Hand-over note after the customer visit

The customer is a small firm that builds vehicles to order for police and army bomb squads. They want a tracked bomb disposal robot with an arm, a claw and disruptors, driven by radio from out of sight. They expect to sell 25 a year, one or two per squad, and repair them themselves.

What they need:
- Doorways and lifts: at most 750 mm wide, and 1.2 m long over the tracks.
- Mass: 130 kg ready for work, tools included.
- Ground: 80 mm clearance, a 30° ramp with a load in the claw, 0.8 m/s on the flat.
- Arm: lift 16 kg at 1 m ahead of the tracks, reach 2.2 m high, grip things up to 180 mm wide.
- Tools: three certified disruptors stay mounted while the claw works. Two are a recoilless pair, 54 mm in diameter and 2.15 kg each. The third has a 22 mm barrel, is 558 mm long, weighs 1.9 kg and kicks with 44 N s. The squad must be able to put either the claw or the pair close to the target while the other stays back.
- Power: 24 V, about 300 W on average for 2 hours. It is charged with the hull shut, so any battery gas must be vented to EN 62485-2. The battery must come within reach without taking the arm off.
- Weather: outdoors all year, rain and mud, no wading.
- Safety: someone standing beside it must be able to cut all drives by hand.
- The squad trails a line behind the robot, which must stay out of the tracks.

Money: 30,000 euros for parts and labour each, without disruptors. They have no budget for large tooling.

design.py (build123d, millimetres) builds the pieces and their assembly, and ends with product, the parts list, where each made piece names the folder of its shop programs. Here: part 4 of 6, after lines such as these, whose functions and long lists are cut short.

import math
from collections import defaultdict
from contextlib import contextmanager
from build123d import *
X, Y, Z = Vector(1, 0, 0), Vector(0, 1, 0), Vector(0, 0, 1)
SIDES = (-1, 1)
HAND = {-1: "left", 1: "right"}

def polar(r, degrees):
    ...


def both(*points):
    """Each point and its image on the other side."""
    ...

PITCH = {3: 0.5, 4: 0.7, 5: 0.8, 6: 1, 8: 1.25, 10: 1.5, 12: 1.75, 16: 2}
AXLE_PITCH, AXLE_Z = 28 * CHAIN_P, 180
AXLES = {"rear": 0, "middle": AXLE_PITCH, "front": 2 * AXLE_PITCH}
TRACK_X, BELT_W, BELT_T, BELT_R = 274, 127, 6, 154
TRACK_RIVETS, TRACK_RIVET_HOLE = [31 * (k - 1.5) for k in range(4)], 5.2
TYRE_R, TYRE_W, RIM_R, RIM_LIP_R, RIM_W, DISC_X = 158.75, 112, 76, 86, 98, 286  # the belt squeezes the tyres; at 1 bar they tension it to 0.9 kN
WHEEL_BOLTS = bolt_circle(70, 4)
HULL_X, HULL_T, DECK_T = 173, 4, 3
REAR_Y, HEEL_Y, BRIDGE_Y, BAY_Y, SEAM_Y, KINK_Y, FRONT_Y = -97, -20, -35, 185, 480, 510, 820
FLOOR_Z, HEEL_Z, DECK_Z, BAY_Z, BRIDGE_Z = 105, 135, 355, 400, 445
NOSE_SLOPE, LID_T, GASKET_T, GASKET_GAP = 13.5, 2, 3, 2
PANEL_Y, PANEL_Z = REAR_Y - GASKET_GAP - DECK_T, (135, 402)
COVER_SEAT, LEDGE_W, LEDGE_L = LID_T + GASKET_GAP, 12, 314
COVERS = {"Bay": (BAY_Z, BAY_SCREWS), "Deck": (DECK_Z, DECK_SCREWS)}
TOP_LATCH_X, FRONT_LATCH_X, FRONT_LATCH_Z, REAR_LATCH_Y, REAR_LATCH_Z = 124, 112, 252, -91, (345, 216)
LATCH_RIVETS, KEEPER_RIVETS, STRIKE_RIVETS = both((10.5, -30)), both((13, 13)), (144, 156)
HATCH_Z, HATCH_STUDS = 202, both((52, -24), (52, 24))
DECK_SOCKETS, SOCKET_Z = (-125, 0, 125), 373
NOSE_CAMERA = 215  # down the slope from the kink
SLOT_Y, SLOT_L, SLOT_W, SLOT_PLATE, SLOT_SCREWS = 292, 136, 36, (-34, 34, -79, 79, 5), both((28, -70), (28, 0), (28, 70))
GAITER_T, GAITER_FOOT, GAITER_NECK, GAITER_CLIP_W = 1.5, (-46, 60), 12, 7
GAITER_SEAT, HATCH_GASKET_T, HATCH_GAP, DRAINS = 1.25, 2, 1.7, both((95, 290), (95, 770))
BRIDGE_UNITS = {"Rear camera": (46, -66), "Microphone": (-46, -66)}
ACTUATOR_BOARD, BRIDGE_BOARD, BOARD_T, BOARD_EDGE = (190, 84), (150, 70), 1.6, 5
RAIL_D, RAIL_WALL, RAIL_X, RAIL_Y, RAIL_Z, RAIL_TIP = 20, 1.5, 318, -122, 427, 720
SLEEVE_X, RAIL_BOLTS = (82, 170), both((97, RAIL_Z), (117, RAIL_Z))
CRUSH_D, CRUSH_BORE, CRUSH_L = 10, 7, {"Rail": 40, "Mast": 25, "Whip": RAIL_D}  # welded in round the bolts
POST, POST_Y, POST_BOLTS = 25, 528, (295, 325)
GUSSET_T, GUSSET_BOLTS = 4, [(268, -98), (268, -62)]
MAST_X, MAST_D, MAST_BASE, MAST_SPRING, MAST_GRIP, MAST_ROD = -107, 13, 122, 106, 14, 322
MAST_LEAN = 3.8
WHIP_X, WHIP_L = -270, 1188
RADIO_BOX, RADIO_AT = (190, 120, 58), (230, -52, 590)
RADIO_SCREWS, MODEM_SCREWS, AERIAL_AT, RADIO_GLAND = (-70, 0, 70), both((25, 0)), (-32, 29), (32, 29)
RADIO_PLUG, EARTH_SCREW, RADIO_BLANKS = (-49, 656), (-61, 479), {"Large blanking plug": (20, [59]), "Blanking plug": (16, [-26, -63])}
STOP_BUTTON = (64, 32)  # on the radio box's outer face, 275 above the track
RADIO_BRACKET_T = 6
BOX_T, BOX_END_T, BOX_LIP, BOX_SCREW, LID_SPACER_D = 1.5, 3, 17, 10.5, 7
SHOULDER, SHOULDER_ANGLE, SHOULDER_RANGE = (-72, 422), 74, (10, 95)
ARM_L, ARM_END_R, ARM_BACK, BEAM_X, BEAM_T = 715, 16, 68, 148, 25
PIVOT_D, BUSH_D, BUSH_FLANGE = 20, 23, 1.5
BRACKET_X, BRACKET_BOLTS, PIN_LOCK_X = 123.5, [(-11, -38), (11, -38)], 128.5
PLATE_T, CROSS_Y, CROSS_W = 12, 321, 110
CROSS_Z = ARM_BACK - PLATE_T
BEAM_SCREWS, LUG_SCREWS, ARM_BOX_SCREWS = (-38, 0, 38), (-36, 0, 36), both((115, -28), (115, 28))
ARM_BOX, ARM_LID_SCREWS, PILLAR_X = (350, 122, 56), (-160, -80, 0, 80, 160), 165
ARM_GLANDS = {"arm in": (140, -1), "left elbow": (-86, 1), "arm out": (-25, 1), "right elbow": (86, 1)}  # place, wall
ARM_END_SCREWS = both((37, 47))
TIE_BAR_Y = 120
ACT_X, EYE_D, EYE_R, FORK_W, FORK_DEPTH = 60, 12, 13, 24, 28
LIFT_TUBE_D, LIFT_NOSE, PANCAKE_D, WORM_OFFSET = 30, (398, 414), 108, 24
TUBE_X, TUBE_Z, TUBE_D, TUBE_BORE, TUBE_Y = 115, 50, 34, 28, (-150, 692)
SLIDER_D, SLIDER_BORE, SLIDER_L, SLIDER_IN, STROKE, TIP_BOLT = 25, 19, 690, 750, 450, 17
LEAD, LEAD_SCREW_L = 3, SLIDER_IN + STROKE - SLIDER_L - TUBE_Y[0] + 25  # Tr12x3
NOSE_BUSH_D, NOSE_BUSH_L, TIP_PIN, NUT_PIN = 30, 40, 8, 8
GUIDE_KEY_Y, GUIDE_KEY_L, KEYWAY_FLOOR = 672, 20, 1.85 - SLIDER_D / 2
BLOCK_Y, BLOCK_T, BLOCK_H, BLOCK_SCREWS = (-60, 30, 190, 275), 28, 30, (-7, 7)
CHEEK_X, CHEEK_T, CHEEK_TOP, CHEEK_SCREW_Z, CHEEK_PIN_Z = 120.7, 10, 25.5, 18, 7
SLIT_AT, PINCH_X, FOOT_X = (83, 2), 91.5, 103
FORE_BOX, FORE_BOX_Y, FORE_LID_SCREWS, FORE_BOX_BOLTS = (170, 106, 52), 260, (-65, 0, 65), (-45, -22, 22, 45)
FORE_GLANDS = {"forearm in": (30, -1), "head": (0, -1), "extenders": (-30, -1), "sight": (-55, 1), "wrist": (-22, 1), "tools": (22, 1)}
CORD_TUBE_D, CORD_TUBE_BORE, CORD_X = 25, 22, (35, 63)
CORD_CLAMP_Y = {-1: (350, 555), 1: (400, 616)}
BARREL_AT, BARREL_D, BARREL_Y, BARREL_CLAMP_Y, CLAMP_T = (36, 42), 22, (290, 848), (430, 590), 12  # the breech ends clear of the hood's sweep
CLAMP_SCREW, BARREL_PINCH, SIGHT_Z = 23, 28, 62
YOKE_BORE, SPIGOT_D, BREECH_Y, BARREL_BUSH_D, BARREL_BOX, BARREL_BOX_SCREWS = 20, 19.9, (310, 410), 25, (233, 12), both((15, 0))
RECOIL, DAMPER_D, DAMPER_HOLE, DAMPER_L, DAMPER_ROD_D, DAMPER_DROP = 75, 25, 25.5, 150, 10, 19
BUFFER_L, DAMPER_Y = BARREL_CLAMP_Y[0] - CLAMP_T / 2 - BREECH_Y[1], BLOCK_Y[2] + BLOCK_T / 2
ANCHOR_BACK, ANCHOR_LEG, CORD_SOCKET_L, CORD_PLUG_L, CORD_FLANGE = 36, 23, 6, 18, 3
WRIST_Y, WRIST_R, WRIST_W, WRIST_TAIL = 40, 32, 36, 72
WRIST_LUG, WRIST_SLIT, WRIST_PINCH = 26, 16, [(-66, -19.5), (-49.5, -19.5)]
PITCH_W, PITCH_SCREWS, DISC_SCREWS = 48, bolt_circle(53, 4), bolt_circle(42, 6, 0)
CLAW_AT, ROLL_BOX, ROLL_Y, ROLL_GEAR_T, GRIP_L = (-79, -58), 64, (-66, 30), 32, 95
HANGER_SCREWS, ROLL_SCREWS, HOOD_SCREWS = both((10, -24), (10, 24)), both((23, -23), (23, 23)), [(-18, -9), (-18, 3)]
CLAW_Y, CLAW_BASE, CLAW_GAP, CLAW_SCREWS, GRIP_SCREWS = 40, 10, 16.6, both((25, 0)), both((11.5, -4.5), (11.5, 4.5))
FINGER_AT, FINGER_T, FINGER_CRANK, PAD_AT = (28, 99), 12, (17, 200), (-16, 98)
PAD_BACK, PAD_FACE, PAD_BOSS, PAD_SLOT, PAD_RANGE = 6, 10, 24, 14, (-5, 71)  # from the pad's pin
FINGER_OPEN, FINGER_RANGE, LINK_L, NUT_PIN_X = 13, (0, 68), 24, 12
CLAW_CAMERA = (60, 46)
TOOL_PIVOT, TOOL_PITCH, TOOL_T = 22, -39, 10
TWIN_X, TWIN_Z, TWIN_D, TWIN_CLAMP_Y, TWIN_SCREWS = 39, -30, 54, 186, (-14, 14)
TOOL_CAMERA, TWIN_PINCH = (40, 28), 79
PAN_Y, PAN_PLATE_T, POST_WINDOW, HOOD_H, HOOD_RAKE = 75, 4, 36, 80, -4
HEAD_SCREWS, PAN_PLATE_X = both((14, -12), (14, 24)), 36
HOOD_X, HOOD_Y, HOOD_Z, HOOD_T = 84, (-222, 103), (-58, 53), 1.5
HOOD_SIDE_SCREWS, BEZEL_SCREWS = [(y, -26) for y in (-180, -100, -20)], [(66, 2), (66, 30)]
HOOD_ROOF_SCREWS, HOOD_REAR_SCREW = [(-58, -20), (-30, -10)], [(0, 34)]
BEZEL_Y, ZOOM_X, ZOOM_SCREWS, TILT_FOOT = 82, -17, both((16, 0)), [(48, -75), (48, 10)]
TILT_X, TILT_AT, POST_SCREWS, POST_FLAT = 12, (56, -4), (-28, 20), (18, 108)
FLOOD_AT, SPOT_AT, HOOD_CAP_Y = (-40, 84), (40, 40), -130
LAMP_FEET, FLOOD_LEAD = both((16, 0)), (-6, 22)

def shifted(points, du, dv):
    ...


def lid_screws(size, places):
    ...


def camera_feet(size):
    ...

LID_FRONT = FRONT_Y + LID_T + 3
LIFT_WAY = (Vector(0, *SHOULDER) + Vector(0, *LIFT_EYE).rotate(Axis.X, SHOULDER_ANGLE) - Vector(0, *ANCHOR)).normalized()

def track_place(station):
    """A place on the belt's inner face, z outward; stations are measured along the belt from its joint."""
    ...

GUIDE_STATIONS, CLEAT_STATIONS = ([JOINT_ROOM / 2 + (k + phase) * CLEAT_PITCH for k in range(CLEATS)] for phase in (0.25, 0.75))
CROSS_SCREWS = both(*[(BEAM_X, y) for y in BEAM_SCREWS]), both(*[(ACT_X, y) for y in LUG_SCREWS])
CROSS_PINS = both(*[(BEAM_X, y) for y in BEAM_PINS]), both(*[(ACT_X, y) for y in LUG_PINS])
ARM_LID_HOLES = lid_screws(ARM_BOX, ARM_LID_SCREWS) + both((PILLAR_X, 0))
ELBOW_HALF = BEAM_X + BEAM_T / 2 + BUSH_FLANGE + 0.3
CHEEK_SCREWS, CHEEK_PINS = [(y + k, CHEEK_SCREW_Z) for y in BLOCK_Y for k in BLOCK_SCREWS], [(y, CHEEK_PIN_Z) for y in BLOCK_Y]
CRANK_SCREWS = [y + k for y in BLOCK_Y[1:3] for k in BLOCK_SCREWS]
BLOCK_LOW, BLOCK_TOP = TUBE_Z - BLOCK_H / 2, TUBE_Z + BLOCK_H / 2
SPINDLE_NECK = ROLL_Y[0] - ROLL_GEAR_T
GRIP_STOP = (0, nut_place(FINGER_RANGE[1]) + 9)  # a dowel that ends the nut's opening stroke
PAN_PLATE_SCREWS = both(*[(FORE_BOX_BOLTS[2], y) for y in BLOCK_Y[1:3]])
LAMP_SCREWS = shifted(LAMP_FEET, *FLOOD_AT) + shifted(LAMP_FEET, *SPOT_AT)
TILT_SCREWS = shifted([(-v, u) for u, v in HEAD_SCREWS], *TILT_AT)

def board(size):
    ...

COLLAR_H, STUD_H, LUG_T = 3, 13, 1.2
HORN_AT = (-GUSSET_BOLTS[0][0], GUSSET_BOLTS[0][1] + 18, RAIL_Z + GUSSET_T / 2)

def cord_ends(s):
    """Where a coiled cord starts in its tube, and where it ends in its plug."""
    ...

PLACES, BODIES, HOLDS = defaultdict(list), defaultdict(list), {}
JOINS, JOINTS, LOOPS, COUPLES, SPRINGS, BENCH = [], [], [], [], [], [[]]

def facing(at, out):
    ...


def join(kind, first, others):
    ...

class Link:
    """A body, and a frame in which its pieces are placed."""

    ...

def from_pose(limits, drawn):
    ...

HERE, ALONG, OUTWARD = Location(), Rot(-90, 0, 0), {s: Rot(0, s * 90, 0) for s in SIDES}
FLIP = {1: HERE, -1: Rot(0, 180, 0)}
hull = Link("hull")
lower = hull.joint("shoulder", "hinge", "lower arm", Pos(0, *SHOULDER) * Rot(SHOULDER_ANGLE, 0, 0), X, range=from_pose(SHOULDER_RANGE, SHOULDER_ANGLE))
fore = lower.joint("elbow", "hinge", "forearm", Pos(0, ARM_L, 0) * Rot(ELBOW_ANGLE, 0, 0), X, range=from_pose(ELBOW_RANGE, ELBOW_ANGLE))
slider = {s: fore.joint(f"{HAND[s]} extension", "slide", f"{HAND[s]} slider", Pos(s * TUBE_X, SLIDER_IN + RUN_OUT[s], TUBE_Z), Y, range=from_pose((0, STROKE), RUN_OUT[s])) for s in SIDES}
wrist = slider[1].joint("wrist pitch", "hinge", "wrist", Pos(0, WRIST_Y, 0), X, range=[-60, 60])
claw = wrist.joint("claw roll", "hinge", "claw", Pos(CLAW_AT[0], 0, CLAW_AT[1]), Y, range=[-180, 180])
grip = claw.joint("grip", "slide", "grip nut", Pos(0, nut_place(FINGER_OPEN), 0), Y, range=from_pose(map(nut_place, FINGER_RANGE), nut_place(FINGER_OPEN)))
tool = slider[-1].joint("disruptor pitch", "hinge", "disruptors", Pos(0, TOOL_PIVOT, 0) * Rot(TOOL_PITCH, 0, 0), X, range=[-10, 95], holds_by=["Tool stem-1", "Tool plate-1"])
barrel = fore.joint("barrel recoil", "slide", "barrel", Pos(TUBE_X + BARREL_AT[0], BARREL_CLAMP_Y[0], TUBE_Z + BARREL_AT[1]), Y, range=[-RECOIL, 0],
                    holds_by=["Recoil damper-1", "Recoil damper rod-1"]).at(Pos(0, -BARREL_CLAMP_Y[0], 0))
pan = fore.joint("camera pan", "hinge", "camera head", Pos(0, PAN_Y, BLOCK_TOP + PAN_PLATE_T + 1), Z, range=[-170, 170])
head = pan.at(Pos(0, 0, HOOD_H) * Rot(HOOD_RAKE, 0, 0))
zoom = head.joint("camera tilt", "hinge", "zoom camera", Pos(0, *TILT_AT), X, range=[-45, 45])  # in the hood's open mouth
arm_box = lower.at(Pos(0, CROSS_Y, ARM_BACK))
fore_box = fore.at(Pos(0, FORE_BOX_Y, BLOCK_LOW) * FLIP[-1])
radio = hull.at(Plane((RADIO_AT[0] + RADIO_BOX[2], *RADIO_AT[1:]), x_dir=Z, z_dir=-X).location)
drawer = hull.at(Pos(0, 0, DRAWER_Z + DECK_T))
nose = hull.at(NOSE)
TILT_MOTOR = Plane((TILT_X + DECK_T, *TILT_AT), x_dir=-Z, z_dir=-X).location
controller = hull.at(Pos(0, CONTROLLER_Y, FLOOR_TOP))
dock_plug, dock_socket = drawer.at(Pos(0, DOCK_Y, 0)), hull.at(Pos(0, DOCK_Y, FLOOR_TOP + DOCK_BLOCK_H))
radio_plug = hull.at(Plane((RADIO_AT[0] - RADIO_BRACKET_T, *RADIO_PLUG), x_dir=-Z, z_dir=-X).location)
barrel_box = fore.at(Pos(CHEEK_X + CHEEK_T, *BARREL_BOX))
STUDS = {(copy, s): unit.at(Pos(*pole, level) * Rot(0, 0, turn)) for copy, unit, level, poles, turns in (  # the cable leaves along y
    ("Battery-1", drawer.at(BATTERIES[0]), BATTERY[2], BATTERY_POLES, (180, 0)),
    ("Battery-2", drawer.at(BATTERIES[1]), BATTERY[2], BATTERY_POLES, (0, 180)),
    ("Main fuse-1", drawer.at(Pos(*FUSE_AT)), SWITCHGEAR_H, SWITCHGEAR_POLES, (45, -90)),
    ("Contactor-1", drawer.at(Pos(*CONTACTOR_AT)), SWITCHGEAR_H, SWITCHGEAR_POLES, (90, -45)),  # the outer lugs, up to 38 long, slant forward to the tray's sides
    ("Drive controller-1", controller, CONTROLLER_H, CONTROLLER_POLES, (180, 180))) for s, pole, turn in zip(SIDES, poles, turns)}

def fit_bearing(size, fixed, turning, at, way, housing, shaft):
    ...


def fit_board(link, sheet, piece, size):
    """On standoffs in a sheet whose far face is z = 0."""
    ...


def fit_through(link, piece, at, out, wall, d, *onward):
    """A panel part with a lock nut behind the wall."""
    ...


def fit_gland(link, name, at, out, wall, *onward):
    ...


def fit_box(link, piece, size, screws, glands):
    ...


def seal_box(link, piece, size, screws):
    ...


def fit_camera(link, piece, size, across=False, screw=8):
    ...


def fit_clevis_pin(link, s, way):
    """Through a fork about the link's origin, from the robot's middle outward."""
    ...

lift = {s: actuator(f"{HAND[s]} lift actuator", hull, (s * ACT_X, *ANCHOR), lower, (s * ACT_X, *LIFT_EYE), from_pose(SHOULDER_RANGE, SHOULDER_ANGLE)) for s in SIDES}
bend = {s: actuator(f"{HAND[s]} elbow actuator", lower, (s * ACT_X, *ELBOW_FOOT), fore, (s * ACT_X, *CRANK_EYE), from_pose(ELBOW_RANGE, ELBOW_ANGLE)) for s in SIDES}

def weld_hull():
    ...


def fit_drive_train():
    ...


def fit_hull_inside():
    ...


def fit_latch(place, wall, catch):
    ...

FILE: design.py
def fit_deck():
    slant = LIFT_WAY * 520
    ways = {"Bay": (Z * 12, Y * 16, X * 400), "Deck": ()}  # under the lower beams and past the vents
    for name, (z, screws) in COVERS.items():
        join("glue", "Top frame-1", hull.fit(f"{name} gasket", Pos(0, 0, z - COVER_SEAT), *((Z * 6, Y * 14, Z * 34, slant) if name == "Deck" else (Z * 5, X * 400))))
        hull.fasten("Spacer washer", Z, z - COVER_SEAT, screws, *ways[name])
    with hull.aside("deck", Z * 6, Y * 14, Z * 30, slant):
        hull.clinch(hull.fit("Deck", Pos(0, 0, DECK_Z)), 4, -Z, DECK_Z - LID_T, both(*shifted(SLOT_SCREWS, ACT_X, SLOT_Y)))
    lid = hull.fit("Bay lid", Pos(0, 0, BAY_Z), Z * 5, X * 400)
    for name, (z, screws) in COVERS.items():
        hull.fasten("Button screw M5x10", Z, z, screws, *ways[name])
    for k, (s, (case, _)) in enumerate(lift.items(), 1):
        hull.fit("Actuator gaiter", Pos(s * ACT_X, SLOT_Y, DECK_Z), slant)
        hull.fit("Slot plate", Pos(s * ACT_X, SLOT_Y, DECK_Z + GAITER_SEAT), LIFT_WAY * 35, Z * 24, slant)
        join("clamp", case.fit("Gaiter clip", Pos(0, LIFT_NOSE[0] + 0.75 - GAITER_CLIP_W, 0) * ALONG, in_place="wound"), f"Lift actuator-{k}")  # up against the nose ring's chamfer
    hull.fasten("Button screw M4x10", Z, DECK_Z + GAITER_SEAT + 2, both(*shifted(SLOT_SCREWS, ACT_X, SLOT_Y)))
    for k, plug in enumerate(hull.fit("Deck plug", [facing((x, BAY_Y, SOCKET_Z), Y) for x in DECK_SOCKETS], Y * 30)):
        join("clamp", f"Deck socket-{k + 1}", plug)  # a bayonet ring
        hull.tie(f"deck {k + 1}", lid, (DECK_SOCKETS[k], BAY_Y - 30, BAY_Z), Z, Y, 4.5)
    for piece, (x, y) in BRIDGE_UNITS.items():
        fit_camera(hull.at(Pos(x, y, BRIDGE_Z) * Rot(0, 0, 180)), piece, 54, across=True)
        hull.tie(piece + " tie", lid, (x, 32, BAY_Z), Z, Y, 3.8)
    for s in SIDES:
        hull.tie(f"{HAND[s]} edge", lid, (s * 158, 104, BAY_Z), Z, X, 4.5)


def close_hull():
    tops = [Pos(s * TOP_LATCH_X, SEAM_Y, DECK_Z) for s in SIDES]
    fronts = [Plane((s * FRONT_LATCH_X, FRONT_Y, FRONT_LATCH_Z), x_dir=-X, z_dir=Y).location for s in SIDES]
    with hull.aside("nose lid", Z * 35, Y * 360):
        lid = nose.fit("Nose lid")
        nose.clinch(lid, 4, -Z, -LID_T, shifted(camera_feet(48), 0, NOSE_CAMERA))
        for place in tops + [p * Pos(0, 0, LID_FRONT - FRONT_Y) for p in fronts]:
            hull.at(place).fit("Latch keeper", HERE, Z * 20)
            hull.at(place).fasten("Rivet 4x3.5", Z, 1.5, KEEPER_RIVETS)
        join("glue", lid, nose.fit("Lid gasket", Pos(0, 0, -LID_T), -Z * 40))
        fit_camera(nose.at(Pos(0, NOSE_CAMERA, 0)), "Driving camera", 48)
    for k, place in enumerate(tops + fronts):
        fit_latch(place, LID_T if k < 2 else HULL_T, f"Latch keeper-{k + 1}")
    hatch = hull.at(Pos(0, PANEL_Y - HATCH_GAP, HATCH_Z))
    with hatch.aside("fuse hatch", -Y * 30):
        join("glue", hatch.fit("Fuse hatch"), hatch.fit("Hatch gasket", HERE, Y * 20))
    hatch.fasten("Wing nut", -Y, -2, HATCH_STUDS)

def fit_wheels_and_tracks(wheels):
    for wheel in wheels:
        wheel.fit("Wheel hub", HERE, Z * 90)
        wheel.fit("Hub washer", Pos(0, 0, DISC_X + 4), Z * 40)
        wheel.fit("Lock nut M16", Pos(0, 0, DISC_X + 9), Z * 40)
        valve = Pos(0, 0, DISC_X) * Rot(0, 0, 100 * len(PLACES["Rim"])) * Pos(67, 0, 10.2) * Rot(0, -45, 0)
        wheel.put([wheel.place("Rim", Pos(0, 0, TRACK_X)), wheel.place("Tyre", Pos(0, 0, TRACK_X)), wheel.place("Tyre valve", valve)], Z * 120)
        wheel.fasten("Hex bolt M8x12", Z, DISC_X + 3, WHEEL_BOLTS)
    for s in SIDES:
        track = hull.at(Pos(s * TRACK_X, AXLE_PITCH, AXLE_Z))
        hinge = track.at(track_place(0) * Pos(0, 0, BELT_T / 2))
        with track.aside(f"{HAND[s]} track", in_place="wound"):  # laid open round the flat tyres, which are pumped up once the pin is in
            belt, fitted = track.fit("Track belt"), defaultdict(list)
            for piece, stations, offsets, way in (("Track cleat", CLEAT_STATIONS, [(0, 0, BELT_T)], 30), ("Tyre guide", GUIDE_STATIONS, [(0, 0, 0)], -12),
                                                  ("Track rivet", GUIDE_STATIONS, [(x, 0, BELT_T) for x in TRACK_RIVETS], -14)):
                rows = defaultdict(list)  # those on a straight run go on in one step
                for k in stations:
                    rows[tuple(Link("", track_place(k)).way(Z))] += [track_place(k) * Pos(*p) for p in offsets]
                for out, places in rows.items():
                    fitted[piece] += track.fit(piece, places, Vector(out) * way)
            join("glue", belt, fitted["Track cleat"])  # cold vulcanised
            for k, rivet in enumerate(fitted["Track rivet"]):
                join("stake", rivet, [belt, fitted["Tyre guide"][k // len(TRACK_RIVETS)]])
            for half in hinge.fit("Belt lacing", [Rot(0, 0, 180), HERE], X * 140):
                join("clamp", half, belt)
        pin = hinge.fit("Lacing pin", Pos(s * BELT_W / 2, 0, 0) * OUTWARD[s], X * (s * 140))
        join("snap", pin, hinge.fit("Lacing clip", Plane((-s * (BELT_W / 2 + 0.22), 0, 0), x_dir=-Z, z_dir=X * -s).location, Z * 25))
        rear = 1 if s < 0 else 1 + len(AXLES)
        COUPLES.append({"follows": f"{HAND[s]} rear wheel", "drive": f"{HAND[s]} drive", "between": [f"Tyre-{rear}", f"Tyre-{rear + 2}"], "belt": belt})


def fit_rails():
    top = RAIL_Z + GUSSET_T / 2
    with hull.aside("rail frame", Z * 170, -Y * 30):
        rear = hull.fit("Rear rail", Pos(0, RAIL_Y, RAIL_Z))
        for s in SIDES:  # all MIG; the crush tubes' welds are dressed flush
            sleeve = hull.fit("Rail sleeve", Pos(0, RAIL_Y, RAIL_Z) * FLIP[s], X * (s * 270))
            join("weld", sleeve, [rear, *hull.fit("Rail crush tube", [facing((x, REAR_Y, z), -Y) for x, z in RAIL_BOLTS if x * s > 0], -Y * 50)])
            side = hull.fit("Side rail", Pos(s * RAIL_X, RAIL_Y, RAIL_Z) * FLIP[s], Vector(s * 30, 30, 0))
            corner = Pos(s * (HULL_X + POST / 2), POST_Y, RAIL_Z) * Rot(0, 0, 90 - 90 * s)
            outrigger = hull.fit("Rail outrigger", corner, X * (-s * 30))
            join("weld", side, [rear, outrigger])
            join("weld", outrigger, hull.fit("Rail post", corner, -Z * 50))
            join("weld", hull.fit("Rail gusset", Pos(0, 0, RAIL_Z) * FLIP[s], Z * 30), [rear, side])
        for use, x, tube in (("Mast", MAST_X, "Rail sleeve-1"), ("Whip", WHIP_X, rear)):
            join("weld", tube, hull.fit(f"{use} crush tube", Pos(x, RAIL_Y, RAIL_Z - CRUSH_L[use] / 2), Z * 40))
        for k, s in enumerate(SIDES):
            join("press", f"Side rail-{k + 1}", hull.fit("Rail end cap", facing((s * RAIL_X, RAIL_TIP, RAIL_Z), Y), Y * 20))
    hull.fasten("Hex bolt M6x50", -Y, REAR_Y - 40, RAIL_BOLTS)
    for s in SIDES:
        hull.fit("Cap screw M6x12", [facing((s * (HULL_X + 2), POST_Y, z), X * s) for z in POST_BOLTS], X * (s * 170))
        hull.tie(f"{HAND[s]} rail", f"Rail sleeve-{(s + 3) // 2}", (s * 150, RAIL_Y + 8, RAIL_Z + 12.5), Z, X, 5)
    hull.fit("Horn speaker", Pos(*HORN_AT), Z * 40)
    hull.fasten("Button screw M5x12", -Z, RAIL_Z - GUSSET_T / 2, [(-x, y) for x, y in GUSSET_BOLTS])
    hull.fit("Whip aerial", Pos(WHIP_X, RAIL_Y, RAIL_Z + RAIL_D / 2), Z * 40)
    hull.fasten("Cap screw M6x30", -Z, RAIL_Z - RAIL_D / 2, [(WHIP_X, RAIL_Y)])
    with hull.aside("radio bracket", Z * 40):
        hull.fit("Radio bracket")
        hull.fasten("Button screw M4x6", -X, RADIO_AT[0] - RADIO_BRACKET_T, [EARTH_SCREW])
        radio_plug.fit("Radio plug", HERE, Z * 40)
        radio_plug.fasten("Panel nut M20", -Z, -RADIO_BRACKET_T, [(0, 0)])
    hull.fasten("Cap screw M5x20", Z, top + RADIO_BRACKET_T, GUSSET_BOLTS)
    hull.fasten("Lock nut M5", -Z, RAIL_Z - GUSSET_T / 2, GUSSET_BOLTS)
    with radio.aside("radio box", -Z * 60):
        box = fit_box(radio, "Radio box", RADIO_BOX, RADIO_SCREWS, {})
        for piece, (_, places) in RADIO_BLANKS.items():
            join("press", box, radio.fasten(piece, -Y, -RADIO_BOX[1] / 2, [(x, RADIO_BOX[2] / 2) for x in places]))
        fit_through(radio, "Stop button", (*STOP_BUTTON, 0), -Z, BOX_T, 22, Vector(-20, -25, 0), Z * 40)
        fit_through(radio, "Rod aerial", (RADIO_BOX[0] / 2, *AERIAL_AT), X, BOX_END_T, 16)
        fit_gland(radio, "radio", (-RADIO_BOX[0] / 2, *RADIO_GLAND), -X, BOX_END_T)
        radio.fit("Radio modem", Pos(0, 0, BOX_T), Z * 70)
        radio.fasten("Button screw M4x8", -Z, 0, MODEM_SCREWS)
        seal_box(radio, "Radio box", RADIO_BOX, RADIO_SCREWS)
    radio.fasten("Button screw M4x12", Z, RADIO_BOX[2] + RADIO_BRACKET_T, lid_screws(RADIO_BOX, RADIO_SCREWS))


def fit_mast():
    foot = hull.at(Pos(MAST_X, RAIL_Y, RAIL_Z + 12.5))
    # The spring bends any way along its length
    knee = foot.joint("mast", "hinge", "mast", Pos(0, 0, MAST_BASE + MAST_SPRING / 2) * Rot(MAST_LEAN, 0, 0), X, range=from_pose((0, 70), MAST_LEAN), flexes="Mast spring-1")
    mast = knee.at(Pos(0, 0, MAST_SPRING / 2 - MAST_GRIP))
    eye = mast.at(Pos(0, 0, MAST_ROD - 10))
    with foot.aside("tether mast", -Y * 80):
        base = foot.fit("Mast base")
        spring = foot.at(body=mast.body).fit("Mast spring", Pos(0, 0, MAST_BASE + MAST_SPRING / 2), Z * 20)
        join("press", spring, [base, mast.fit("Mast rod", HERE, Z * 20)])  # the end coils are wound 1 smaller and twisted on
        eye.fit("Tether hook", Rot(0, 35, 0), X * 30)
        eye.fasten("Button screw M5x30", -Y, -10, [(0, 0)])
        eye.fasten("Lock nut M5", Y, 10, [(0, 0)])
    foot.fasten("Hex bolt M6x40", -Z, -25, [(0, 0)])


def fit_lower_arm():
    plate = lower.at(Pos(0, CROSS_Y, CROSS_Z))
    with lower.aside("lower arm", Y * 60, Z * 320):
        plate.fit("Cross plate")
        for s in SIDES:
            beam = lower.fit("Lower beam", Pos(s * BEAM_X, 0, 0), -Z * 40)
            for face in SIDES:
                join("press", beam, lower.fasten("Pivot bush", X * face, s * BEAM_X + face * BEAM_T / 2, [(0, 0), (ARM_L, 0)]))
        plate.fasten("Countersunk screw M8x25", Z, PLATE_T, CROSS_SCREWS[0])
        lower.fit("Actuator lug", [Pos(s * ACT_X, 0, 0) for s in SIDES], -Z * 90)
        plate.fasten("Countersunk screw M6x25", Z, PLATE_T, CROSS_SCREWS[1])
        for piece, points in zip(("Lower beam", "Actuator lug"), CROSS_PINS):
            for k, pin in enumerate(plate.fasten("Spring pin 6x24", Z, PLATE_T, points)):
                join("press", pin, ["Cross plate-1", f"{piece}-{k % 2 + 1}"])
        lower.fit("Tie bar", Pos(0, TIE_BAR_Y, 0), -Z * 40)
        for s in SIDES:
            lower.fasten("Button screw M6x35", X * s, s * (BEAM_X + BEAM_T / 2), [(TIE_BAR_Y, 0)])
        with arm_box.aside("arm box", Z * 30):
            box = fit_box(arm_box, "Arm box", ARM_BOX, ARM_LID_SCREWS, ARM_GLANDS)
            arm_box.fit("Lid pillar", [Pos(s * PILLAR_X, 0, BOX_T) for s in SIDES], Z * 70)
            arm_box.fasten("Button screw M4x8", -Z, 0, both((PILLAR_X, 0)))
            for s in SIDES:
                arm_box.clinch(f"Arm box end-{(s + 3) // 2}", 4, X * -s, s * (ARM_BOX[0] / 2 - BOX_END_T), ARM_END_SCREWS)
                arm_box.fasten("Button screw M4x6", X * s, s * ARM_BOX[0] / 2, ARM_END_SCREWS)
            fit_board(arm_box, box, "Actuator board", ACTUATOR_BOARD)
        arm_box.fasten("Button screw M5x12", Z, BOX_T, ARM_BOX_SCREWS)
    for s in SIDES:
        hull.fit("Shoulder pin", Pos(0, *SHOULDER) * OUTWARD[s], X * (s * 60))
        hull.fit("Set screw M5x8", Pos(s * PIN_LOCK_X, SHOULDER[0], SHOULDER[1] + PIVOT_D / 2 + 8), Z * 20)
        fit_clevis_pin(lift[s][1], s, Z)
    for s, (case, rod) in bend.items():
        case.put([case.place("Elbow actuator"), case.place("Elbow motor", Pos(-21, 60, WORM_OFFSET) * OUTWARD[-1]), rod.place("Elbow actuator rod")], Y * 60, Z * 150)
        fit_clevis_pin(case, s, -Z)


def fit_forearm():
    with lower.aside("forearm", Y * 320):
        fore.fit("Elbow crank", [Pos(s * ACT_X, 0, 0) for s in SIDES])
        blocks = [fore.fit("Damper block" if y == BLOCK_Y[2] else "Cross block", Pos(0, y, TUBE_Z), Z * 50) for y in BLOCK_Y]
        fore.fasten("Cap screw M6x45", Z, BLOCK_TOP, both(*[(ACT_X, y) for y in CRANK_SCREWS]))
        for s in SIDES:
            join("clamp", fore.fit("Outer tube", Pos(s * TUBE_X, 0, TUBE_Z), Y * 460), blocks)
            cheek = fore.fit("Forearm cheek", Pos(s * (CHEEK_X + CHEEK_T / 2), 0, 0), X * (s * 30))
            fore.fasten("Button screw M6x25", X * s, s * (CHEEK_X + CHEEK_T), CHEEK_SCREWS)
            for pin, bar in zip(fore.fasten("Spring pin 6x24", X * s, s * (CHEEK_X + CHEEK_T), CHEEK_PINS), blocks):
                join("press", pin, [cheek, bar])
            fore.fasten("Button screw M6x35", Z, TUBE_Z + TUBE_D / 2 + 4, [(s * PINCH_X, y) for y in BLOCK_Y])
        for s in SIDES:
            fit_extender(s)
        fit_pan_drive()
        fore.tie("forearm tail", blocks[0], (0, BLOCK_Y[0], BLOCK_LOW), -Z, Y, 7)
        with fore_box.aside("forearm box", Z * 110):
            box = fit_box(fore_box, "Forearm box", FORE_BOX, FORE_LID_SCREWS, FORE_GLANDS)
            fore_box.clinch(box, 5, Z, BOX_T, [(x, BLOCK_Y[3] - FORE_BOX_Y) for x in FORE_BOX_BOLTS])
            fit_board(fore_box, box, "Bridge board", BRIDGE_BOARD)
        fore.fasten("Hex bolt M5x35", Z, BLOCK_TOP, [(x, BLOCK_Y[3]) for x in FORE_BOX_BOLTS])
    fore.fit("Thrust washer", [Pos(s * (CHEEK_X + CHEEK_T), 0, 0) * OUTWARD[s] for s in SIDES], -Z * 50)
    fore.fit("Elbow shaft", OUTWARD[1], X * 360)
    fore.fasten("Set screw M5x8", -Z, -PIVOT_D / 2 - 8, both((CHEEK_X + CHEEK_T / 2, 0)))
    for s in SIDES:
        fore.fasten("Large washer M8", X * s, s * ELBOW_HALF, [(0, 0)])
        fore.fasten("Button screw M8x16", X * s, s * (ELBOW_HALF + 2), [(0, 0)])
        fit_clevis_pin(bend[s][1], s, -Z)


SLIDING_TUBES = {-1: "Sliding tube", 1: "Claw tube"}


def fit_extender(s):
    tube, tail = fore.at(Pos(s * TUBE_X, 0, TUBE_Z)), slider[s].at(Pos(0, -SLIDER_L, 0))
    with tube.aside(f"{HAND[s]} sliding tube", Y * 720):
        inner = slider[s].fit(SLIDING_TUBES[s])
        nut = tail.fit("Lead nut", HERE, -Y * 30)
        join("press", tail.fasten("Spring pin 3x6", Z, SLIDER_D / 2 - 0.3, [(0, NUT_PIN)])[0], [inner, nut])
        join("press", f"Outer tube-{(s + 3) // 2}", tube.fit("Nose bush", Pos(0, TUBE_Y[1], 0) * ALONG, Y * 580))  # clocked by a level bar through the tip's pin hole
        tube.fit("Guide key", Pos(0, GUIDE_KEY_Y, KEYWAY_FLOOR - 0.1) * ALONG, -Z * 20)
    rear = tube.at(Pos(0, TUBE_Y[0], 0))
    screw = rear.joint(f"{HAND[s]} lead screw", "hinge", f"{HAND[s]} lead screw", HERE, Y)
    spindle = screw.place("Lead screw")  # its own motor runs it into the nut
    rear.put([rear.place("Extender gearbox"), rear.place("Extender motor", Pos(-21, -35, WORM_OFFSET) * OUTWARD[-1]), spindle], -Y * 720)
    COUPLES.append({"follows": screw.body, "drive": f"{HAND[s]} extension", "ratio": -360 / LEAD, "between": [spindle, nut]})
    rear.fasten("Button screw M6x12", X, 25, [(12, 0)])


def fit_cords_and_barrel():
    for s in SIDES:
        tube, count = fore.at(Pos(s * TUBE_X, 0, TUBE_Z)), 1 if s > 0 else 2
        inward, outer = tube.at(FLIP[-s]), f"Outer tube-{(s + 3) // 2}"
        clamps = []
        for y in CORD_CLAMP_Y[s]:
            clamps.append(inward.fit("Single cord clamp" if s > 0 else "Double cord clamp", Pos(0, y, 0), Y * 900))
            if s > 0 and len(clamps) == 1:
                fit_barrel(tube, outer)
        join("clamp", outer, clamps)
        start, end = cord_ends(s)
        for k, x in enumerate(CORD_X[:count], 1):
            with inward.aside(f"{HAND[s]} cord {k}", Y * 400):
                join("clamp", inward.fit(f"Cord tube {HAND[s]}", Pos(x, 0, 0)), clamps)
                cord = inward.place(f"Coiled cord {HAND[s]}", Pos(x, start, 0) * ALONG)
                inward.put([cord, inward.at(body=slider[s].body).place(f"Cord plug {HAND[s]}", Pos(x, end + CORD_PLUG_L, 0) * ALONG)], Y * (start - end - 30))
            SPRINGS.append({"copy": cord, "from": [fore.body, inward.point(x, start, 0)], "to": [slider[s].body, inward.point(x, end, 0)]})
        inward.fasten("Cap screw M4x20", Z, 9, [(CORD_X[count - 1] + CLAMP_SCREW, y) for y in CORD_CLAMP_Y[s]])


def fit_barrel(tube, outer):
    """The damper stops the barrel, and its spring runs it out again against the rubber buffer."""
    seat = Pos(0, DAMPER_Y, -DAMPER_DROP) * ALONG
    ear = barrel.at(seat, fore.body)
    ear.put([ear.place("Recoil damper"), barrel.place("Recoil damper rod", seat)], Z * 160, -Y * 80)
    ear.fasten("Damper nut", -Z, -BLOCK_T, [(0, 0)], -Z * 130, -Y * 80)
    with tube.aside("barrel", Y * 700):
        unit = barrel.fit("Barrel disruptor")
        barrel.fit("Recoil yoke", Pos(0, BREECH_Y[0], 0), -Y * 60)
        barrel.fasten("Set screw M5x16", Z, SPIGOT_D / 2 + 16, [(0, BREECH_Y[0] - CLAMP_T / 2)])
        join("press", unit, barrel.fit("Recoil buffer", Pos(0, BREECH_Y[1], 0) * ALONG, Y * 450))
        for piece, y in zip(("Barrel clamp", "Sight clamp"), BARREL_CLAMP_Y):
            with tube.aside(piece.lower(), Y * 450):
                clamp = tube.fit(piece, Pos(0, y, 0))
                join("press", clamp, tube.fasten("Barrel bush", Y, y + CLAMP_T / 2, [BARREL_AT]))
            join("clamp", clamp, outer)
    barrel_box.fit("Barrel junction box", HERE, X * 40)
    barrel_box.fasten("Cap screw M4x35", X, 26, BARREL_BOX_SCREWS)
    tube.fasten("Cap screw M6x20", -Z, -9, [(BARREL_PINCH, y) for y in BARREL_CLAMP_Y])
    fit_camera(tube.at(Pos(BARREL_AT[0], BARREL_CLAMP_Y[1], SIGHT_Z)), "Sight camera", 54, across=True)


def fit_pad(finger, copy, hand):
    """The work swivels it; two squeezed rubber washers then keep it as it was left."""
    washer = f"Pad washer-{len(PLACES['Pad washer']) + 1}"
    jaw = finger.joint(f"{hand} pad", "hinge", f"{hand} pad", Pos(*PAD_AT) * Rot(0, 0, FINGER_OPEN), Z, range=from_pose(PAD_RANGE, FINGER_OPEN), holds_by=[washer, copy]).at(OUTWARD[-1])
    with jaw.aside(f"{hand} pad", Y * 60):
        disc = jaw.fit("Finger pad")
        join("glue", disc, jaw.fit("Pad facing", Pos(0, 0, PAD_FACE), Z * 20))
        for s in SIDES:
            join("glue", disc, jaw.fit("Pad washer", Pos(s * PAD_SLOT / 2, 0, 0) * OUTWARD[-s], X * (-s * 3), -Z * 20))
    join("press", disc, jaw.fit("Pad pin", Pos(-PAD_BOSS / 2, 0, 0) * OUTWARD[1], X * 40))


def fit_claw():
    roll, (rear, front) = claw.at(body=wrist.body), ROLL_Y
    housing = roll.fit("Roll housing")
    fit_bearing(6808, roll, claw, Pos(0, rear, 0) * ALONG, -Y * 20, housing, "Roll spindle-1")
    claw.fit("Roll spacer", ALONG, Y * 100)
    fit_bearing(6808, roll, claw, Pos(0, front - 7, 0) * ALONG, Y * 20, housing, "Roll spindle-1")
    claw.fit("Roll spindle", ALONG, Y * 160)
    roll.put([roll.place("Roll gearmotor", Pos(0, rear, 0)), claw.place("Roll output", Pos(0, rear, 0) * Rot(90, 0, 180))], -Y * 110)
    roll.fasten("Cap screw M4x40", -Y, SPINDLE_NECK, ROLL_SCREWS)
    claw.fasten("Spindle spacer", -Y, SPINDLE_NECK - 1, [(0, 0)])
    claw.fasten("Spindle nut", -Y, SPINDLE_NECK - 8, [(0, 0)])
    with claw.aside("fingers", Y * 70):
        body = claw.fit("Claw body")
        screw = claw.joint("grip screw", "hinge", "grip screw", Pos(0, CLAW_Y, 0), Y)
        claw.put([claw.place("Grip gearmotor", Pos(0, CLAW_Y, 0)), screw.place("Grip screw")], -Y * 70)
        claw.fasten("Cap screw M3x16", Y, CLAW_Y + CLAW_BASE, GRIP_SCREWS)
    claw.fasten("Cap screw M5x16", Y, CLAW_Y + CLAW_BASE, CLAW_SCREWS)
    with claw.aside("linkage", Y * 70):
        nut = grip.fit("Grip nut")
        COUPLES.append({"follows": "grip screw", "drive": "grip", "ratio": -360 / PITCH[8], "between": ["Grip screw-1", nut]})
        for s in SIDES:
            finger = claw.joint(f"{HAND[s]} finger", "hinge", f"{HAND[s]} finger", FLIP[s] * Pos(*FINGER_AT) * Rot(0, 0, -FINGER_OPEN), -Z,
                                range=from_pose((FINGER_RANGE[0] - 0.1, FINGER_RANGE[1] + 0.1), FINGER_OPEN))
            fit_pad(finger, finger.fit("Claw finger", HERE, Y * 30), HAND[s])
            crank, pin = polar(*FINGER_CRANK), FLIP[s] * Pos(NUT_PIN_X, 0, 0)
            join("press", f"Claw finger-{(s + 3) // 2}", finger.fit("Link pin", Pos(*crank, -8), Z * 30))
            join("press", nut, grip.at(pin).fit("Link pin", Pos(0, 0, -8), Z * 30))
            far = ((grip.frame * pin).inverse() * finger.frame * Pos(*crank)).position
            link = grip.joint(f"{HAND[s]} link", "hinge", f"{HAND[s]} link", pin * Rot(0, 0, math.degrees(math.atan2(far.Y, far.X))), Z, range=[-15, 15])
            for face in SIDES:
                link.fit("Finger link", Pos(0, 0, face * (FINGER_T / 2 + 1.1)), Z * (face * 30))
            LOOPS.append({"between": [link.body, finger.body], "at": finger.point(*crank, 0), "axis": finger.way(Z)})
    claw.fit("Finger washer", [Pos(*p, z) for p in both(FINGER_AT) for z in (-CLAW_GAP / 2, CLAW_GAP / 2 - 2)], Y * 30)
    join("press", body, claw.fit("Finger pin", [Pos(*p, -18) for p in both(FINGER_AT) + [GRIP_STOP]], Z * 50))
    roll.tie("roll housing", housing, (-ROLL_BOX / 2, 0, 14), -X, Z, 5)
    roll.tie("roll tail", housing, (-ROLL_BOX / 2, rear + 14, -20), -X, Y, 4)
    roll.fit("Claw camera bracket", HERE, Z * 30)
    roll.fasten("Button screw M4x8", Z, ROLL_BOX / 2 + 2, HOOD_SCREWS)
    fit_camera(roll.at(Pos(0, *CLAW_CAMERA)), "Claw camera", 40, screw=6)
    wrist.fit("Claw hanger", Pos(CLAW_AT[0] + ROLL_BOX / 2, 0, 0), X * 30)
    roll.fasten("Cap screw M5x16", X, ROLL_BOX / 2 + 8, HANGER_SCREWS)


def fit_cord_anchor(bolt, s):
    sockets = [(-s * x, 0) for x in CORD_X[:1 + (s < 0)]]
    with bolt.aside(f"{HAND[s]} cord anchor", Y * 8, Z * 50):
        anchor = bolt.fit(f"Cord anchor {HAND[s]}")
        bolt.fit("Cord socket", [Pos(x, -ANCHOR_BACK, z) * ALONG for x, z in sockets], Y * 50)
        bolt.fasten("Panel nut M12", -Y, -ANCHOR_BACK, sockets)
    return anchor


def fit_wrist():
    fixed, bolt, half = wrist.at(body=slider[1].body), slider[1].at(Pos(0, -TIP_BOLT, 0)), WRIST_W / 2
    with fixed.aside("wrist", Y * 150):
        housing = fixed.fit("Wrist housing")
        for s in SIDES:
            fit_bearing(6004, fixed, wrist, OUTWARD[s] * Pos(0, 0, half - 12), X * (s * 20), housing, "Wrist shaft-1")
            if s < 0:
                wrist.fit("Wrist spacer", OUTWARD[1], X * 40)
        wrist.fit("Wrist shaft", OUTWARD[1], -X * 90)
        fixed.put([fixed.place("Pitch gearmotor", Pos(half, 0, 0)), wrist.place("Pitch output", Pos(half, 0, 0) * OUTWARD[1])], X * 50)
        fixed.fasten("Cap screw M5x60", X, half + PITCH_W, PITCH_SCREWS)
        wrist.fasten("Large washer M6", X, half + PITCH_W + 1, [(0, 0)])
        wrist.fasten("Button screw M6x16", X, half + PITCH_W + 3, [(0, 0)])
    join("press", fixed.fasten("Spring pin 6x36", -X, -half, [(-WRIST_Y - TIP_PIN, 0)])[0], [housing, "Claw tube-1"])
    fixed.fasten("Cap screw M5x35", X, half, WRIST_PINCH)
    join("clamp", housing, "Claw tube-1")
    bolt.tie("cord anchor", fit_cord_anchor(bolt, 1), (-29, 14 - ANCHOR_BACK, half + 2), Z, Y, 4.8)
    bolt.fit("Wrist connector", Pos(0, 0, half + 2), Z * 40)
    bolt.fasten("Washer M6", -Z, -WRIST_LUG, [(0, 0)])
    bolt.fasten("Cap screw M6x55", -Z, -WRIST_LUG - 1.6, [(0, 0)])
    with wrist.aside("claw", -X * 8, -Z * 200):
        fit_claw()
    wrist.fasten("Button screw M5x16", -X, CLAW_AT[0] + ROLL_BOX / 2, DISC_SCREWS)


def fit_disruptors():
    tip, bolt = slider[-1], slider[-1].at(Pos(0, -TIP_BOLT, 0))
    fit_cord_anchor(bolt, -1)
    stem = tip.fit("Tool stem", ALONG, Y * 60)
    join("press", tip.fasten("Spring pin 6x24", -X, -12, [(-TIP_PIN, 0)])[0], [stem, "Sliding tube-1"])
    bolt.fasten("Hex bolt M6x40", Z, SLIDER_D / 2 + 2, [(0, 0)])  # threaded up to its head, as the stem is tapped
    bolt.fit("Tool junction box", Pos(0, 0, -SLIDER_D / 2), -Z * 30)
    bolt.fasten("Lock nut M6", -Z, -SLIDER_D / 2 - 3, [(0, 0)])
    tool.fit("Tool plate", HERE, Y * 60)
    tool.fasten("Lock washer M10", -X, -TOOL_T / 2, [(0, 0)])
    tool.at(body=tip.body).fasten("Hex bolt M10x25", -X, -TOOL_T / 2 - 2, [(0, 0)])
    clamp = tool.at(Pos(0, TWIN_CLAMP_Y + CLAMP_T / 2, TWIN_Z))
    with clamp.aside("disruptors", Y * 260):
        holder = clamp.fit("Twin clamp")
        for s in SIDES:
            unit = [clamp.place(piece, Pos(s * TWIN_X, 0, 0)) for piece in ("Recoilless disruptor", "Disruptor head")]
            clamp.put(unit, Y * 220)
            join("clamp", holder, unit[0])
        clamp.fasten("Cap screw M5x20", Z, 11, both((TWIN_PINCH, 0)))
    clamp.fasten("Cap screw M6x25", Y, CLAMP_T / 2, [(0, z) for z in TWIN_SCREWS])
    fit_camera(tool.at(Pos(0, *TOOL_CAMERA)), "Aiming camera", 40)


def fit_pan_drive():
    base = fore.at(Pos(0, 0, BLOCK_TOP))
    with base.aside("pan plate", Z * 60):
        base.fit("Pan plate")
        base.put([base.place("Head gearmotor", Pos(0, PAN_Y, 0)), pan.place("Pan shaft", Pos(0, 0, -PAN_PLATE_T - 1) * Rot(0, 0, 180))], -Z * 40)
        base.fasten("Countersunk screw M4x12", Z, PAN_PLATE_T, shifted(HEAD_SCREWS, 0, PAN_Y))
    base.fasten("Cap screw M5x45", Z, PAN_PLATE_T, PAN_PLATE_SCREWS)
    base.fasten("Lock nut M5", -Z, -BLOCK_H, PAN_PLATE_SCREWS)


def fit_camera_hood():
    hood, top = head.fit("Camera hood"), head.at(Pos(0, 0, HOOD_Z[1]))
    top.put([top.place("Flood lamp", Pos(*FLOOD_AT)), top.place("Flood lens", Pos(*FLOOD_AT) * Pos(0, 13, 39) * ALONG)], Z * 30)
    top.put([top.place("Spot lamp", Pos(*SPOT_AT)), top.place("Spot lens", Pos(*SPOT_AT) * Pos(0, 44, 31) * ALONG)], Z * 30)
    top.fasten("Button screw M4x8", -Z, -HOOD_T, LAMP_SCREWS)
    for out, face, inside, points in ((Z, HOOD_Z[1], HOOD_Z[1] - HOOD_T, HOOD_ROOF_SCREWS), (-Y, HOOD_Y[0], HOOD_Y[0] + HOOD_T, HOOD_REAR_SCREW)):
        head.clinch(hood, 4, -out, inside, points)
        head.fasten("Button screw M4x6", out, face, points)
    join("press", hood, top.fit("Hood cap", Pos(0, HOOD_CAP_Y, 0), Z * 20))
    join("press", hood, top.fit("Lead grommet", Pos(*FLOOD_LEAD), Z * 20))
    with head.aside("bezel", -Z * 10, Y * 90):
        bezel = head.fit("Camera bezel")
        head.clinch(bezel, 4, -X, HOOD_X - 2 * HOOD_T, BEZEL_SCREWS)
    head.fasten("Button screw M4x8", X, HOOD_X, BEZEL_SCREWS)


def fit_camera_head():
    low = HOOD_Z[0]
    with pan.aside("camera head", Z * 120):
        pan.fit("Camera post")
        with head.aside("tilt drive", X * 50):
            head.clinch(head.fit("Tilt bracket"), 4, Z, low + HOOD_T + DECK_T, TILT_FOOT)
            head.put([head.place("Head gearmotor", TILT_MOTOR), head.at(body=zoom.body).place("Tilt shaft", TILT_MOTOR * Rot(0, 0, 90))], X * 60)
            head.fasten("Button screw M4x10", -X, TILT_X, TILT_SCREWS)
            head.tie("tilt bracket", "Tilt bracket-1", (TILT_X, -70, 8), -X, Y, 5)
        head.fasten("Button screw M5x16", X, TILT_X + DECK_T, [(0, z) for z in POST_SCREWS])
        with zoom.aside("zoom camera", -X * 50):
            zoom.fit("Camera cradle", Pos(ZOOM_X, 0, 0))
            zoom.fit("Zoom camera", Pos(ZOOM_X, 0, 0), -X * 30)
            zoom.fasten("Cap screw M4x20", X, ZOOM_X + CLAMP_T, ZOOM_SCREWS)
        zoom.fasten("Set screw M5x10", -Z, -15, [(ZOOM_X + CLAMP_T / 2, 0)])
        with head.aside("camera floor", -Y * 150):
            tray = head.fit("Camera tray")
            for s in SIDES:
                head.clinch(tray, 4, X * -s, s * (HOOD_X - 2 * HOOD_T), HOOD_SIDE_SCREWS)
        head.fasten("Button screw M4x8", -Z, low, TILT_FOOT)
    pan.fasten("Set screw M5x16", Y, 21, [(0, 7)])
    with head.aside("camera hood", Z * 130):
        fit_camera_hood()
    for s in SIDES:
        head.fasten("Button screw M4x8", X * s, s * HOOD_X, HOOD_SIDE_SCREWS)


def close_boxes():
    seal_box(arm_box, "Arm box", ARM_BOX, ARM_LID_SCREWS)
    seal_box(fore_box, "Forearm box", FORE_BOX, FORE_LID_SCREWS)
    for link, piece, size, screws in ((arm_box, "Arm box lid", ARM_BOX, ARM_LID_HOLES), (fore_box, "Forearm box lid", FORE_BOX, lid_screws(FORE_BOX, FORE_LID_SCREWS))):
        link.fit(piece, Pos(0, 0, size[2]), Z * 40)
        link.fasten("Button screw M4x8", Z, size[2] + 2, screws)


def assemble():
    weld_hull()
    wheels = fit_drive_train()
    fit_hull_inside()
    fit_deck()
    fit_lower_arm()
    fit_rails()
    fit_wheels_and_tracks(wheels)
    fit_forearm()
    fit_cords_and_barrel()
    fit_wrist()
    fit_disruptors()
    fit_camera_head()
    close_boxes()
    fit_mast()
    close_hull()


def copies(name, piece):
    return [at * piece for at in PLACES[name]]


#
# Supply rails
#   VBAT        24 V, 80 A fuse    two 12 V 35 Ah batteries in series; through the bus bar, the contactor and the drawer's plug to the drive controller
#   VKEY        24 V, 2 A fuse     key switch, stop button and contactor coil in series: either one cuts every drive
#   +24V        24 V, 25 A fuse    the drive controller's outlet; hull board, then by 20 A blade fuses to the arm and forearm boards
#   ..._FED     24 V, blade fuse   10 A for each lift and elbow actuator, 7.5 A for each extender, ahead of its bridge
#   +24V_WRIST  24 V, 7.5 A fuse   the three wrist motors, which have their own drivers on the bus, and the claw camera: 4.2 A rated, 6.1 A at all peaks;
#                                  each has a self-resetting fuse in the splitter, so a fault in one leaves the others working
#   VCHARGE     29 V, 10 A fuse    from the charging socket to the batteries, past the key switch
#   +24V_AUX    24 V, 2 A fuse     self-resetting, on each board: cameras, lamps, radio, microphone, junction boxes
#   +5V         5 V, 1 A           a converter on each board: controller, bus, video switch and buffer, position sensors, and the hull board's tilt sensor
# The RS-485 bus runs at 115.2 kbit/s from the drive controller, past the hull and arm boards, to the forearm board. Only these two ends have
#   120 ohms, and the forearm board biases the line; radio, wrist and tool boxes are unterminated stubs, short against the slew-limited edges.
# The firmware is not part of this design. It must
#   run one heavy joint at a time, keep the tools off the hull and each other, and stop all on loss of the link;
#   ramp every bridge in 0.5 s, limit lift and elbow actuators to 8 A and extenders to 6.3 A, and keep twin actuators in step by their potentiometers;
#   hold the tracks to 0.2 m/s while the claw reaches more than 600 past the front axle: a loaded arm at full reach tips the robot if it brakes from 0.4 m/s;
#   keep the arm within its safe reach for the slope that the hull board's tilt sensor reads;
#   release the barrel only with the right extender drawn in and the camera head within 90 degrees of straight ahead, clear of the recoil.
# Consumers
#   drive motors 2 x 29.5 A, brakes 2 x 0.8 A      drive controller                 Left drive, Right drive
#   lift actuators 2 x 6.3 A, potentiometers       bridges of the hull board        Left lift, Right lift
#   elbow actuators 2 x 6.3 A, potentiometers      bridges of the arm board         Left elbow, Right elbow
#   extenders 2 x 4.2 A, position sensors          bridges of the forearm board     Extenders
#   pitch 1.5 A, roll 1.3 A, grip 1.3 A, camera    their own drivers                Wrist feed, right coiled cord, Wrist link, Claw
#   pan and tilt 0.3 A, zoom camera, lamps 0.8 A   bridges of the forearm board     Camera head
#   sight camera, barrel disruptor's box           forearm board                    Sight, Barrel lead
#   aiming camera, twin disruptors' box            forearm board                    Tool feed, left coiled cords, Aiming camera, Tool box, tool leads
#   driving and rear cameras, radio, horn, microphone   hull board                  Nose camera, and the three deck sockets
#   stop button                                    contactor coil                   Drawer control, Hull supply and stop circuit, Radio, Radio box

def motor(name):
    return [name + "_A", name + "_B", "+5V", name + "_POT", "GND"]


def camera(name):
    return AUX + ["VIDEO_" + name, "GND"]


TOOL_LEAD = "ready-made lead of the certified unit"
CORE_COLOURS = ("white", "brown", "green", "yellow", "grey", "blue", "red", "black")
AUX, BUS, HORN, MIC, LAMP = ["+24V_AUX", "GND"], ["BUS_A", "BUS_B"], ["HORN_A", "HORN_B"], ["MIC", "GND"], ["+24V_AUX", "LAMP"]
RADIO = AUX + BUS + ["VIDEO", "GND"] + HORN + MIC
STOP, SERVO = ["VSTOP", "VCOIL"], ["+24V_WRIST", "GND"] + BUS

WRIST = SERVO + ["VIDEO_CLAW", "GND"]
PLUGS = {  # from J1 on: series, nets from pin 1, place on the board
    "Actuator board": {
        "supply": ("XT60", ["GND", "+24V"], (78, -24)), "link": ("PH", BUS + ["VIDEO", "GND"], (56, -32)),
        "supply out": ("XT60", ["GND", "+24V_OUT"], (16, 20)), "link out": ("PH", BUS + ["VIDEO_ARM", "GND"], (-6, 22)),
        "left": ("VH", motor("LEFT"), (-62, 26)), "right": ("VH", motor("RIGHT"), (62, 26)),
        "nose": ("PH", camera("NOSE"), (-78, -16)), "rear": ("PH", camera("REAR"), (-20, -30)),
        "radio": ("PH", RADIO, (26, -32)), "audio": ("PH", HORN + AUX + MIC, (-72, -27))},
    "Bridge board": {
        "supply": ("XT60", ["GND", "+24V"], (60, -19)), "link": ("PH", BUS + ["VIDEO", "GND"], (45, -12)),
        "left": ("VH", motor("LEFT"), (-61, 19, 90)), "right": ("VH", motor("RIGHT"), (-61, -7.5, 90)),
        "head": ("PHD", motor("TILT") + camera("HEAD") + BUS + LAMP[:1] + LAMP + LAMP[1:] + motor("PAN"), (-4, -13)), "wrist": ("PH", WRIST[2:], (-4, 12)),
        "sight": ("PH", camera("SIGHT") + AUX + BUS, (-14, 0)), "tools": ("PH", AUX + BUS + camera("AIM"), (44, 20)), "wrist supply": ("VH", WRIST[:2], (-17, 12))},
}


class Harness(dict):
    def __init__(self, name, after, found):
        super().__init__(name=name, after=after, ends={}, holds={}, runs=[], wires=[], cables=[])
        self.lengths = iter(CUT_LENGTHS.get(name, ()))
        found.append(self)

    def plug(self, board, *names):
        for name in names:
            self["ends"][name] = {"board": board, "ref": f"J{list(PLUGS[board.rpartition('-')[0]]).index(name) + 1}", "fitted_in_place": True, "keyed": "by length and label"}

    def end(self, name, link, on, by, at, out, row=None, **more):
        self["ends"][name] = {"on": on, "by": by, "at": link.point(*at), "out": link.way(out), **({"row": link.way(row)} if row else {}), **more}

    def lug(self, name, copy, s):
        self.end(name, STUDS[copy, s], copy, "ring M6", (0, 0, COLLAR_H), Y, Z)

    def hold(self, name, link, at, along, tie=None):
        self["holds"][name] = {**({"tie": tie} if tie else {}), "at": link.point(*at), "along": link.way(along)}

    def run(self, *via, cover="sleeve"):
        """Ends, holds and points in turn; the free lengths come from the cutting list."""
        self["holds"].update({name: HOLDS[name] for name in via if isinstance(name, str) and name in HOLDS})
        stops = []
        for stop in via[:-1]:
            stops += [stop, next(self.lengths, 0)] if isinstance(stop, str) else [stop]
        self["runs"].append({"via": stops + [via[-1]], **({"cover": cover} if cover else {})})

    def connect(self, a, b, nets, size="AWG26 PTFE", amps=0.2, signal=None, pins=(1, 1), screened=True):
        """Pin by pin. The first two nets carry the amps; the bus is a screened pair, video and sound are coaxial."""
        todo = [(net, pins[0] + k, pins[1] + k) for k, net in enumerate(nets)]
        while todo:
            net, p, q = todo.pop(0)
            if screened and net.startswith(("BUS", "VIDEO", "MIC", "AERIAL")):
                kind, d = ("2x0.08 screened twisted pair, flex", 1.9) if net.startswith("BUS") else ("micro coax 2x0.08", 1.2)
                cores = [[n, str(i), str(k), colour, 0.05] for (n, i, k), colour in zip(((net, p, q), todo.pop(0)), ("white", "blue"))]
                self["cables"].append({"kind": kind, "d": d, "from": a, "to": b, "cores": cores})
            else:
                colour = "black" if net == "GND" else "red" if net[0] in "+V" else {"_A": "brown", "_B": "blue"}.get(net[-2:], "yellow")
                heavy = p - pins[0] < 2
                self["wires"].append([net, f"{a}.{p}", f"{b}.{q}", f"{size if heavy else signal or size} {colour}", amps if heavy else 0.05])

    def cable(self, a, b, nets, d, mm2=None, amps=0.2, pin=1, fine=0.14):
        """One jacketed cable, pin to pin, whose first two cores may be thicker; screened if it carries video, sound or the bus."""
        screened = "screened " * any(net.startswith(("BUS", "VIDEO", "MIC")) for net in nets)
        cores = [[net, str(k + pin), str(k + 1), CORE_COLOURS[k % len(CORE_COLOURS)] + (f" {mm2} mm2" if mm2 and k < 2 else ""), amps if k < 2 else 0.05] for k, net in enumerate(nets)]
        self["cables"].append({"kind": f"{len(nets)}x{fine} {screened}thin-wall flex cable", "d": d, "from": a, "to": b, "cores": cores})
        for run in self["runs"]:
            if not self["wires"]:
                run.pop("cover", None)

    def ready_made(self, kind, d, *via):
        self.run(*via, cover=None)
        self["cables"].append({"kind": kind, "d": d, "from": via[0], "to": via[-1], "amps": 0.1})
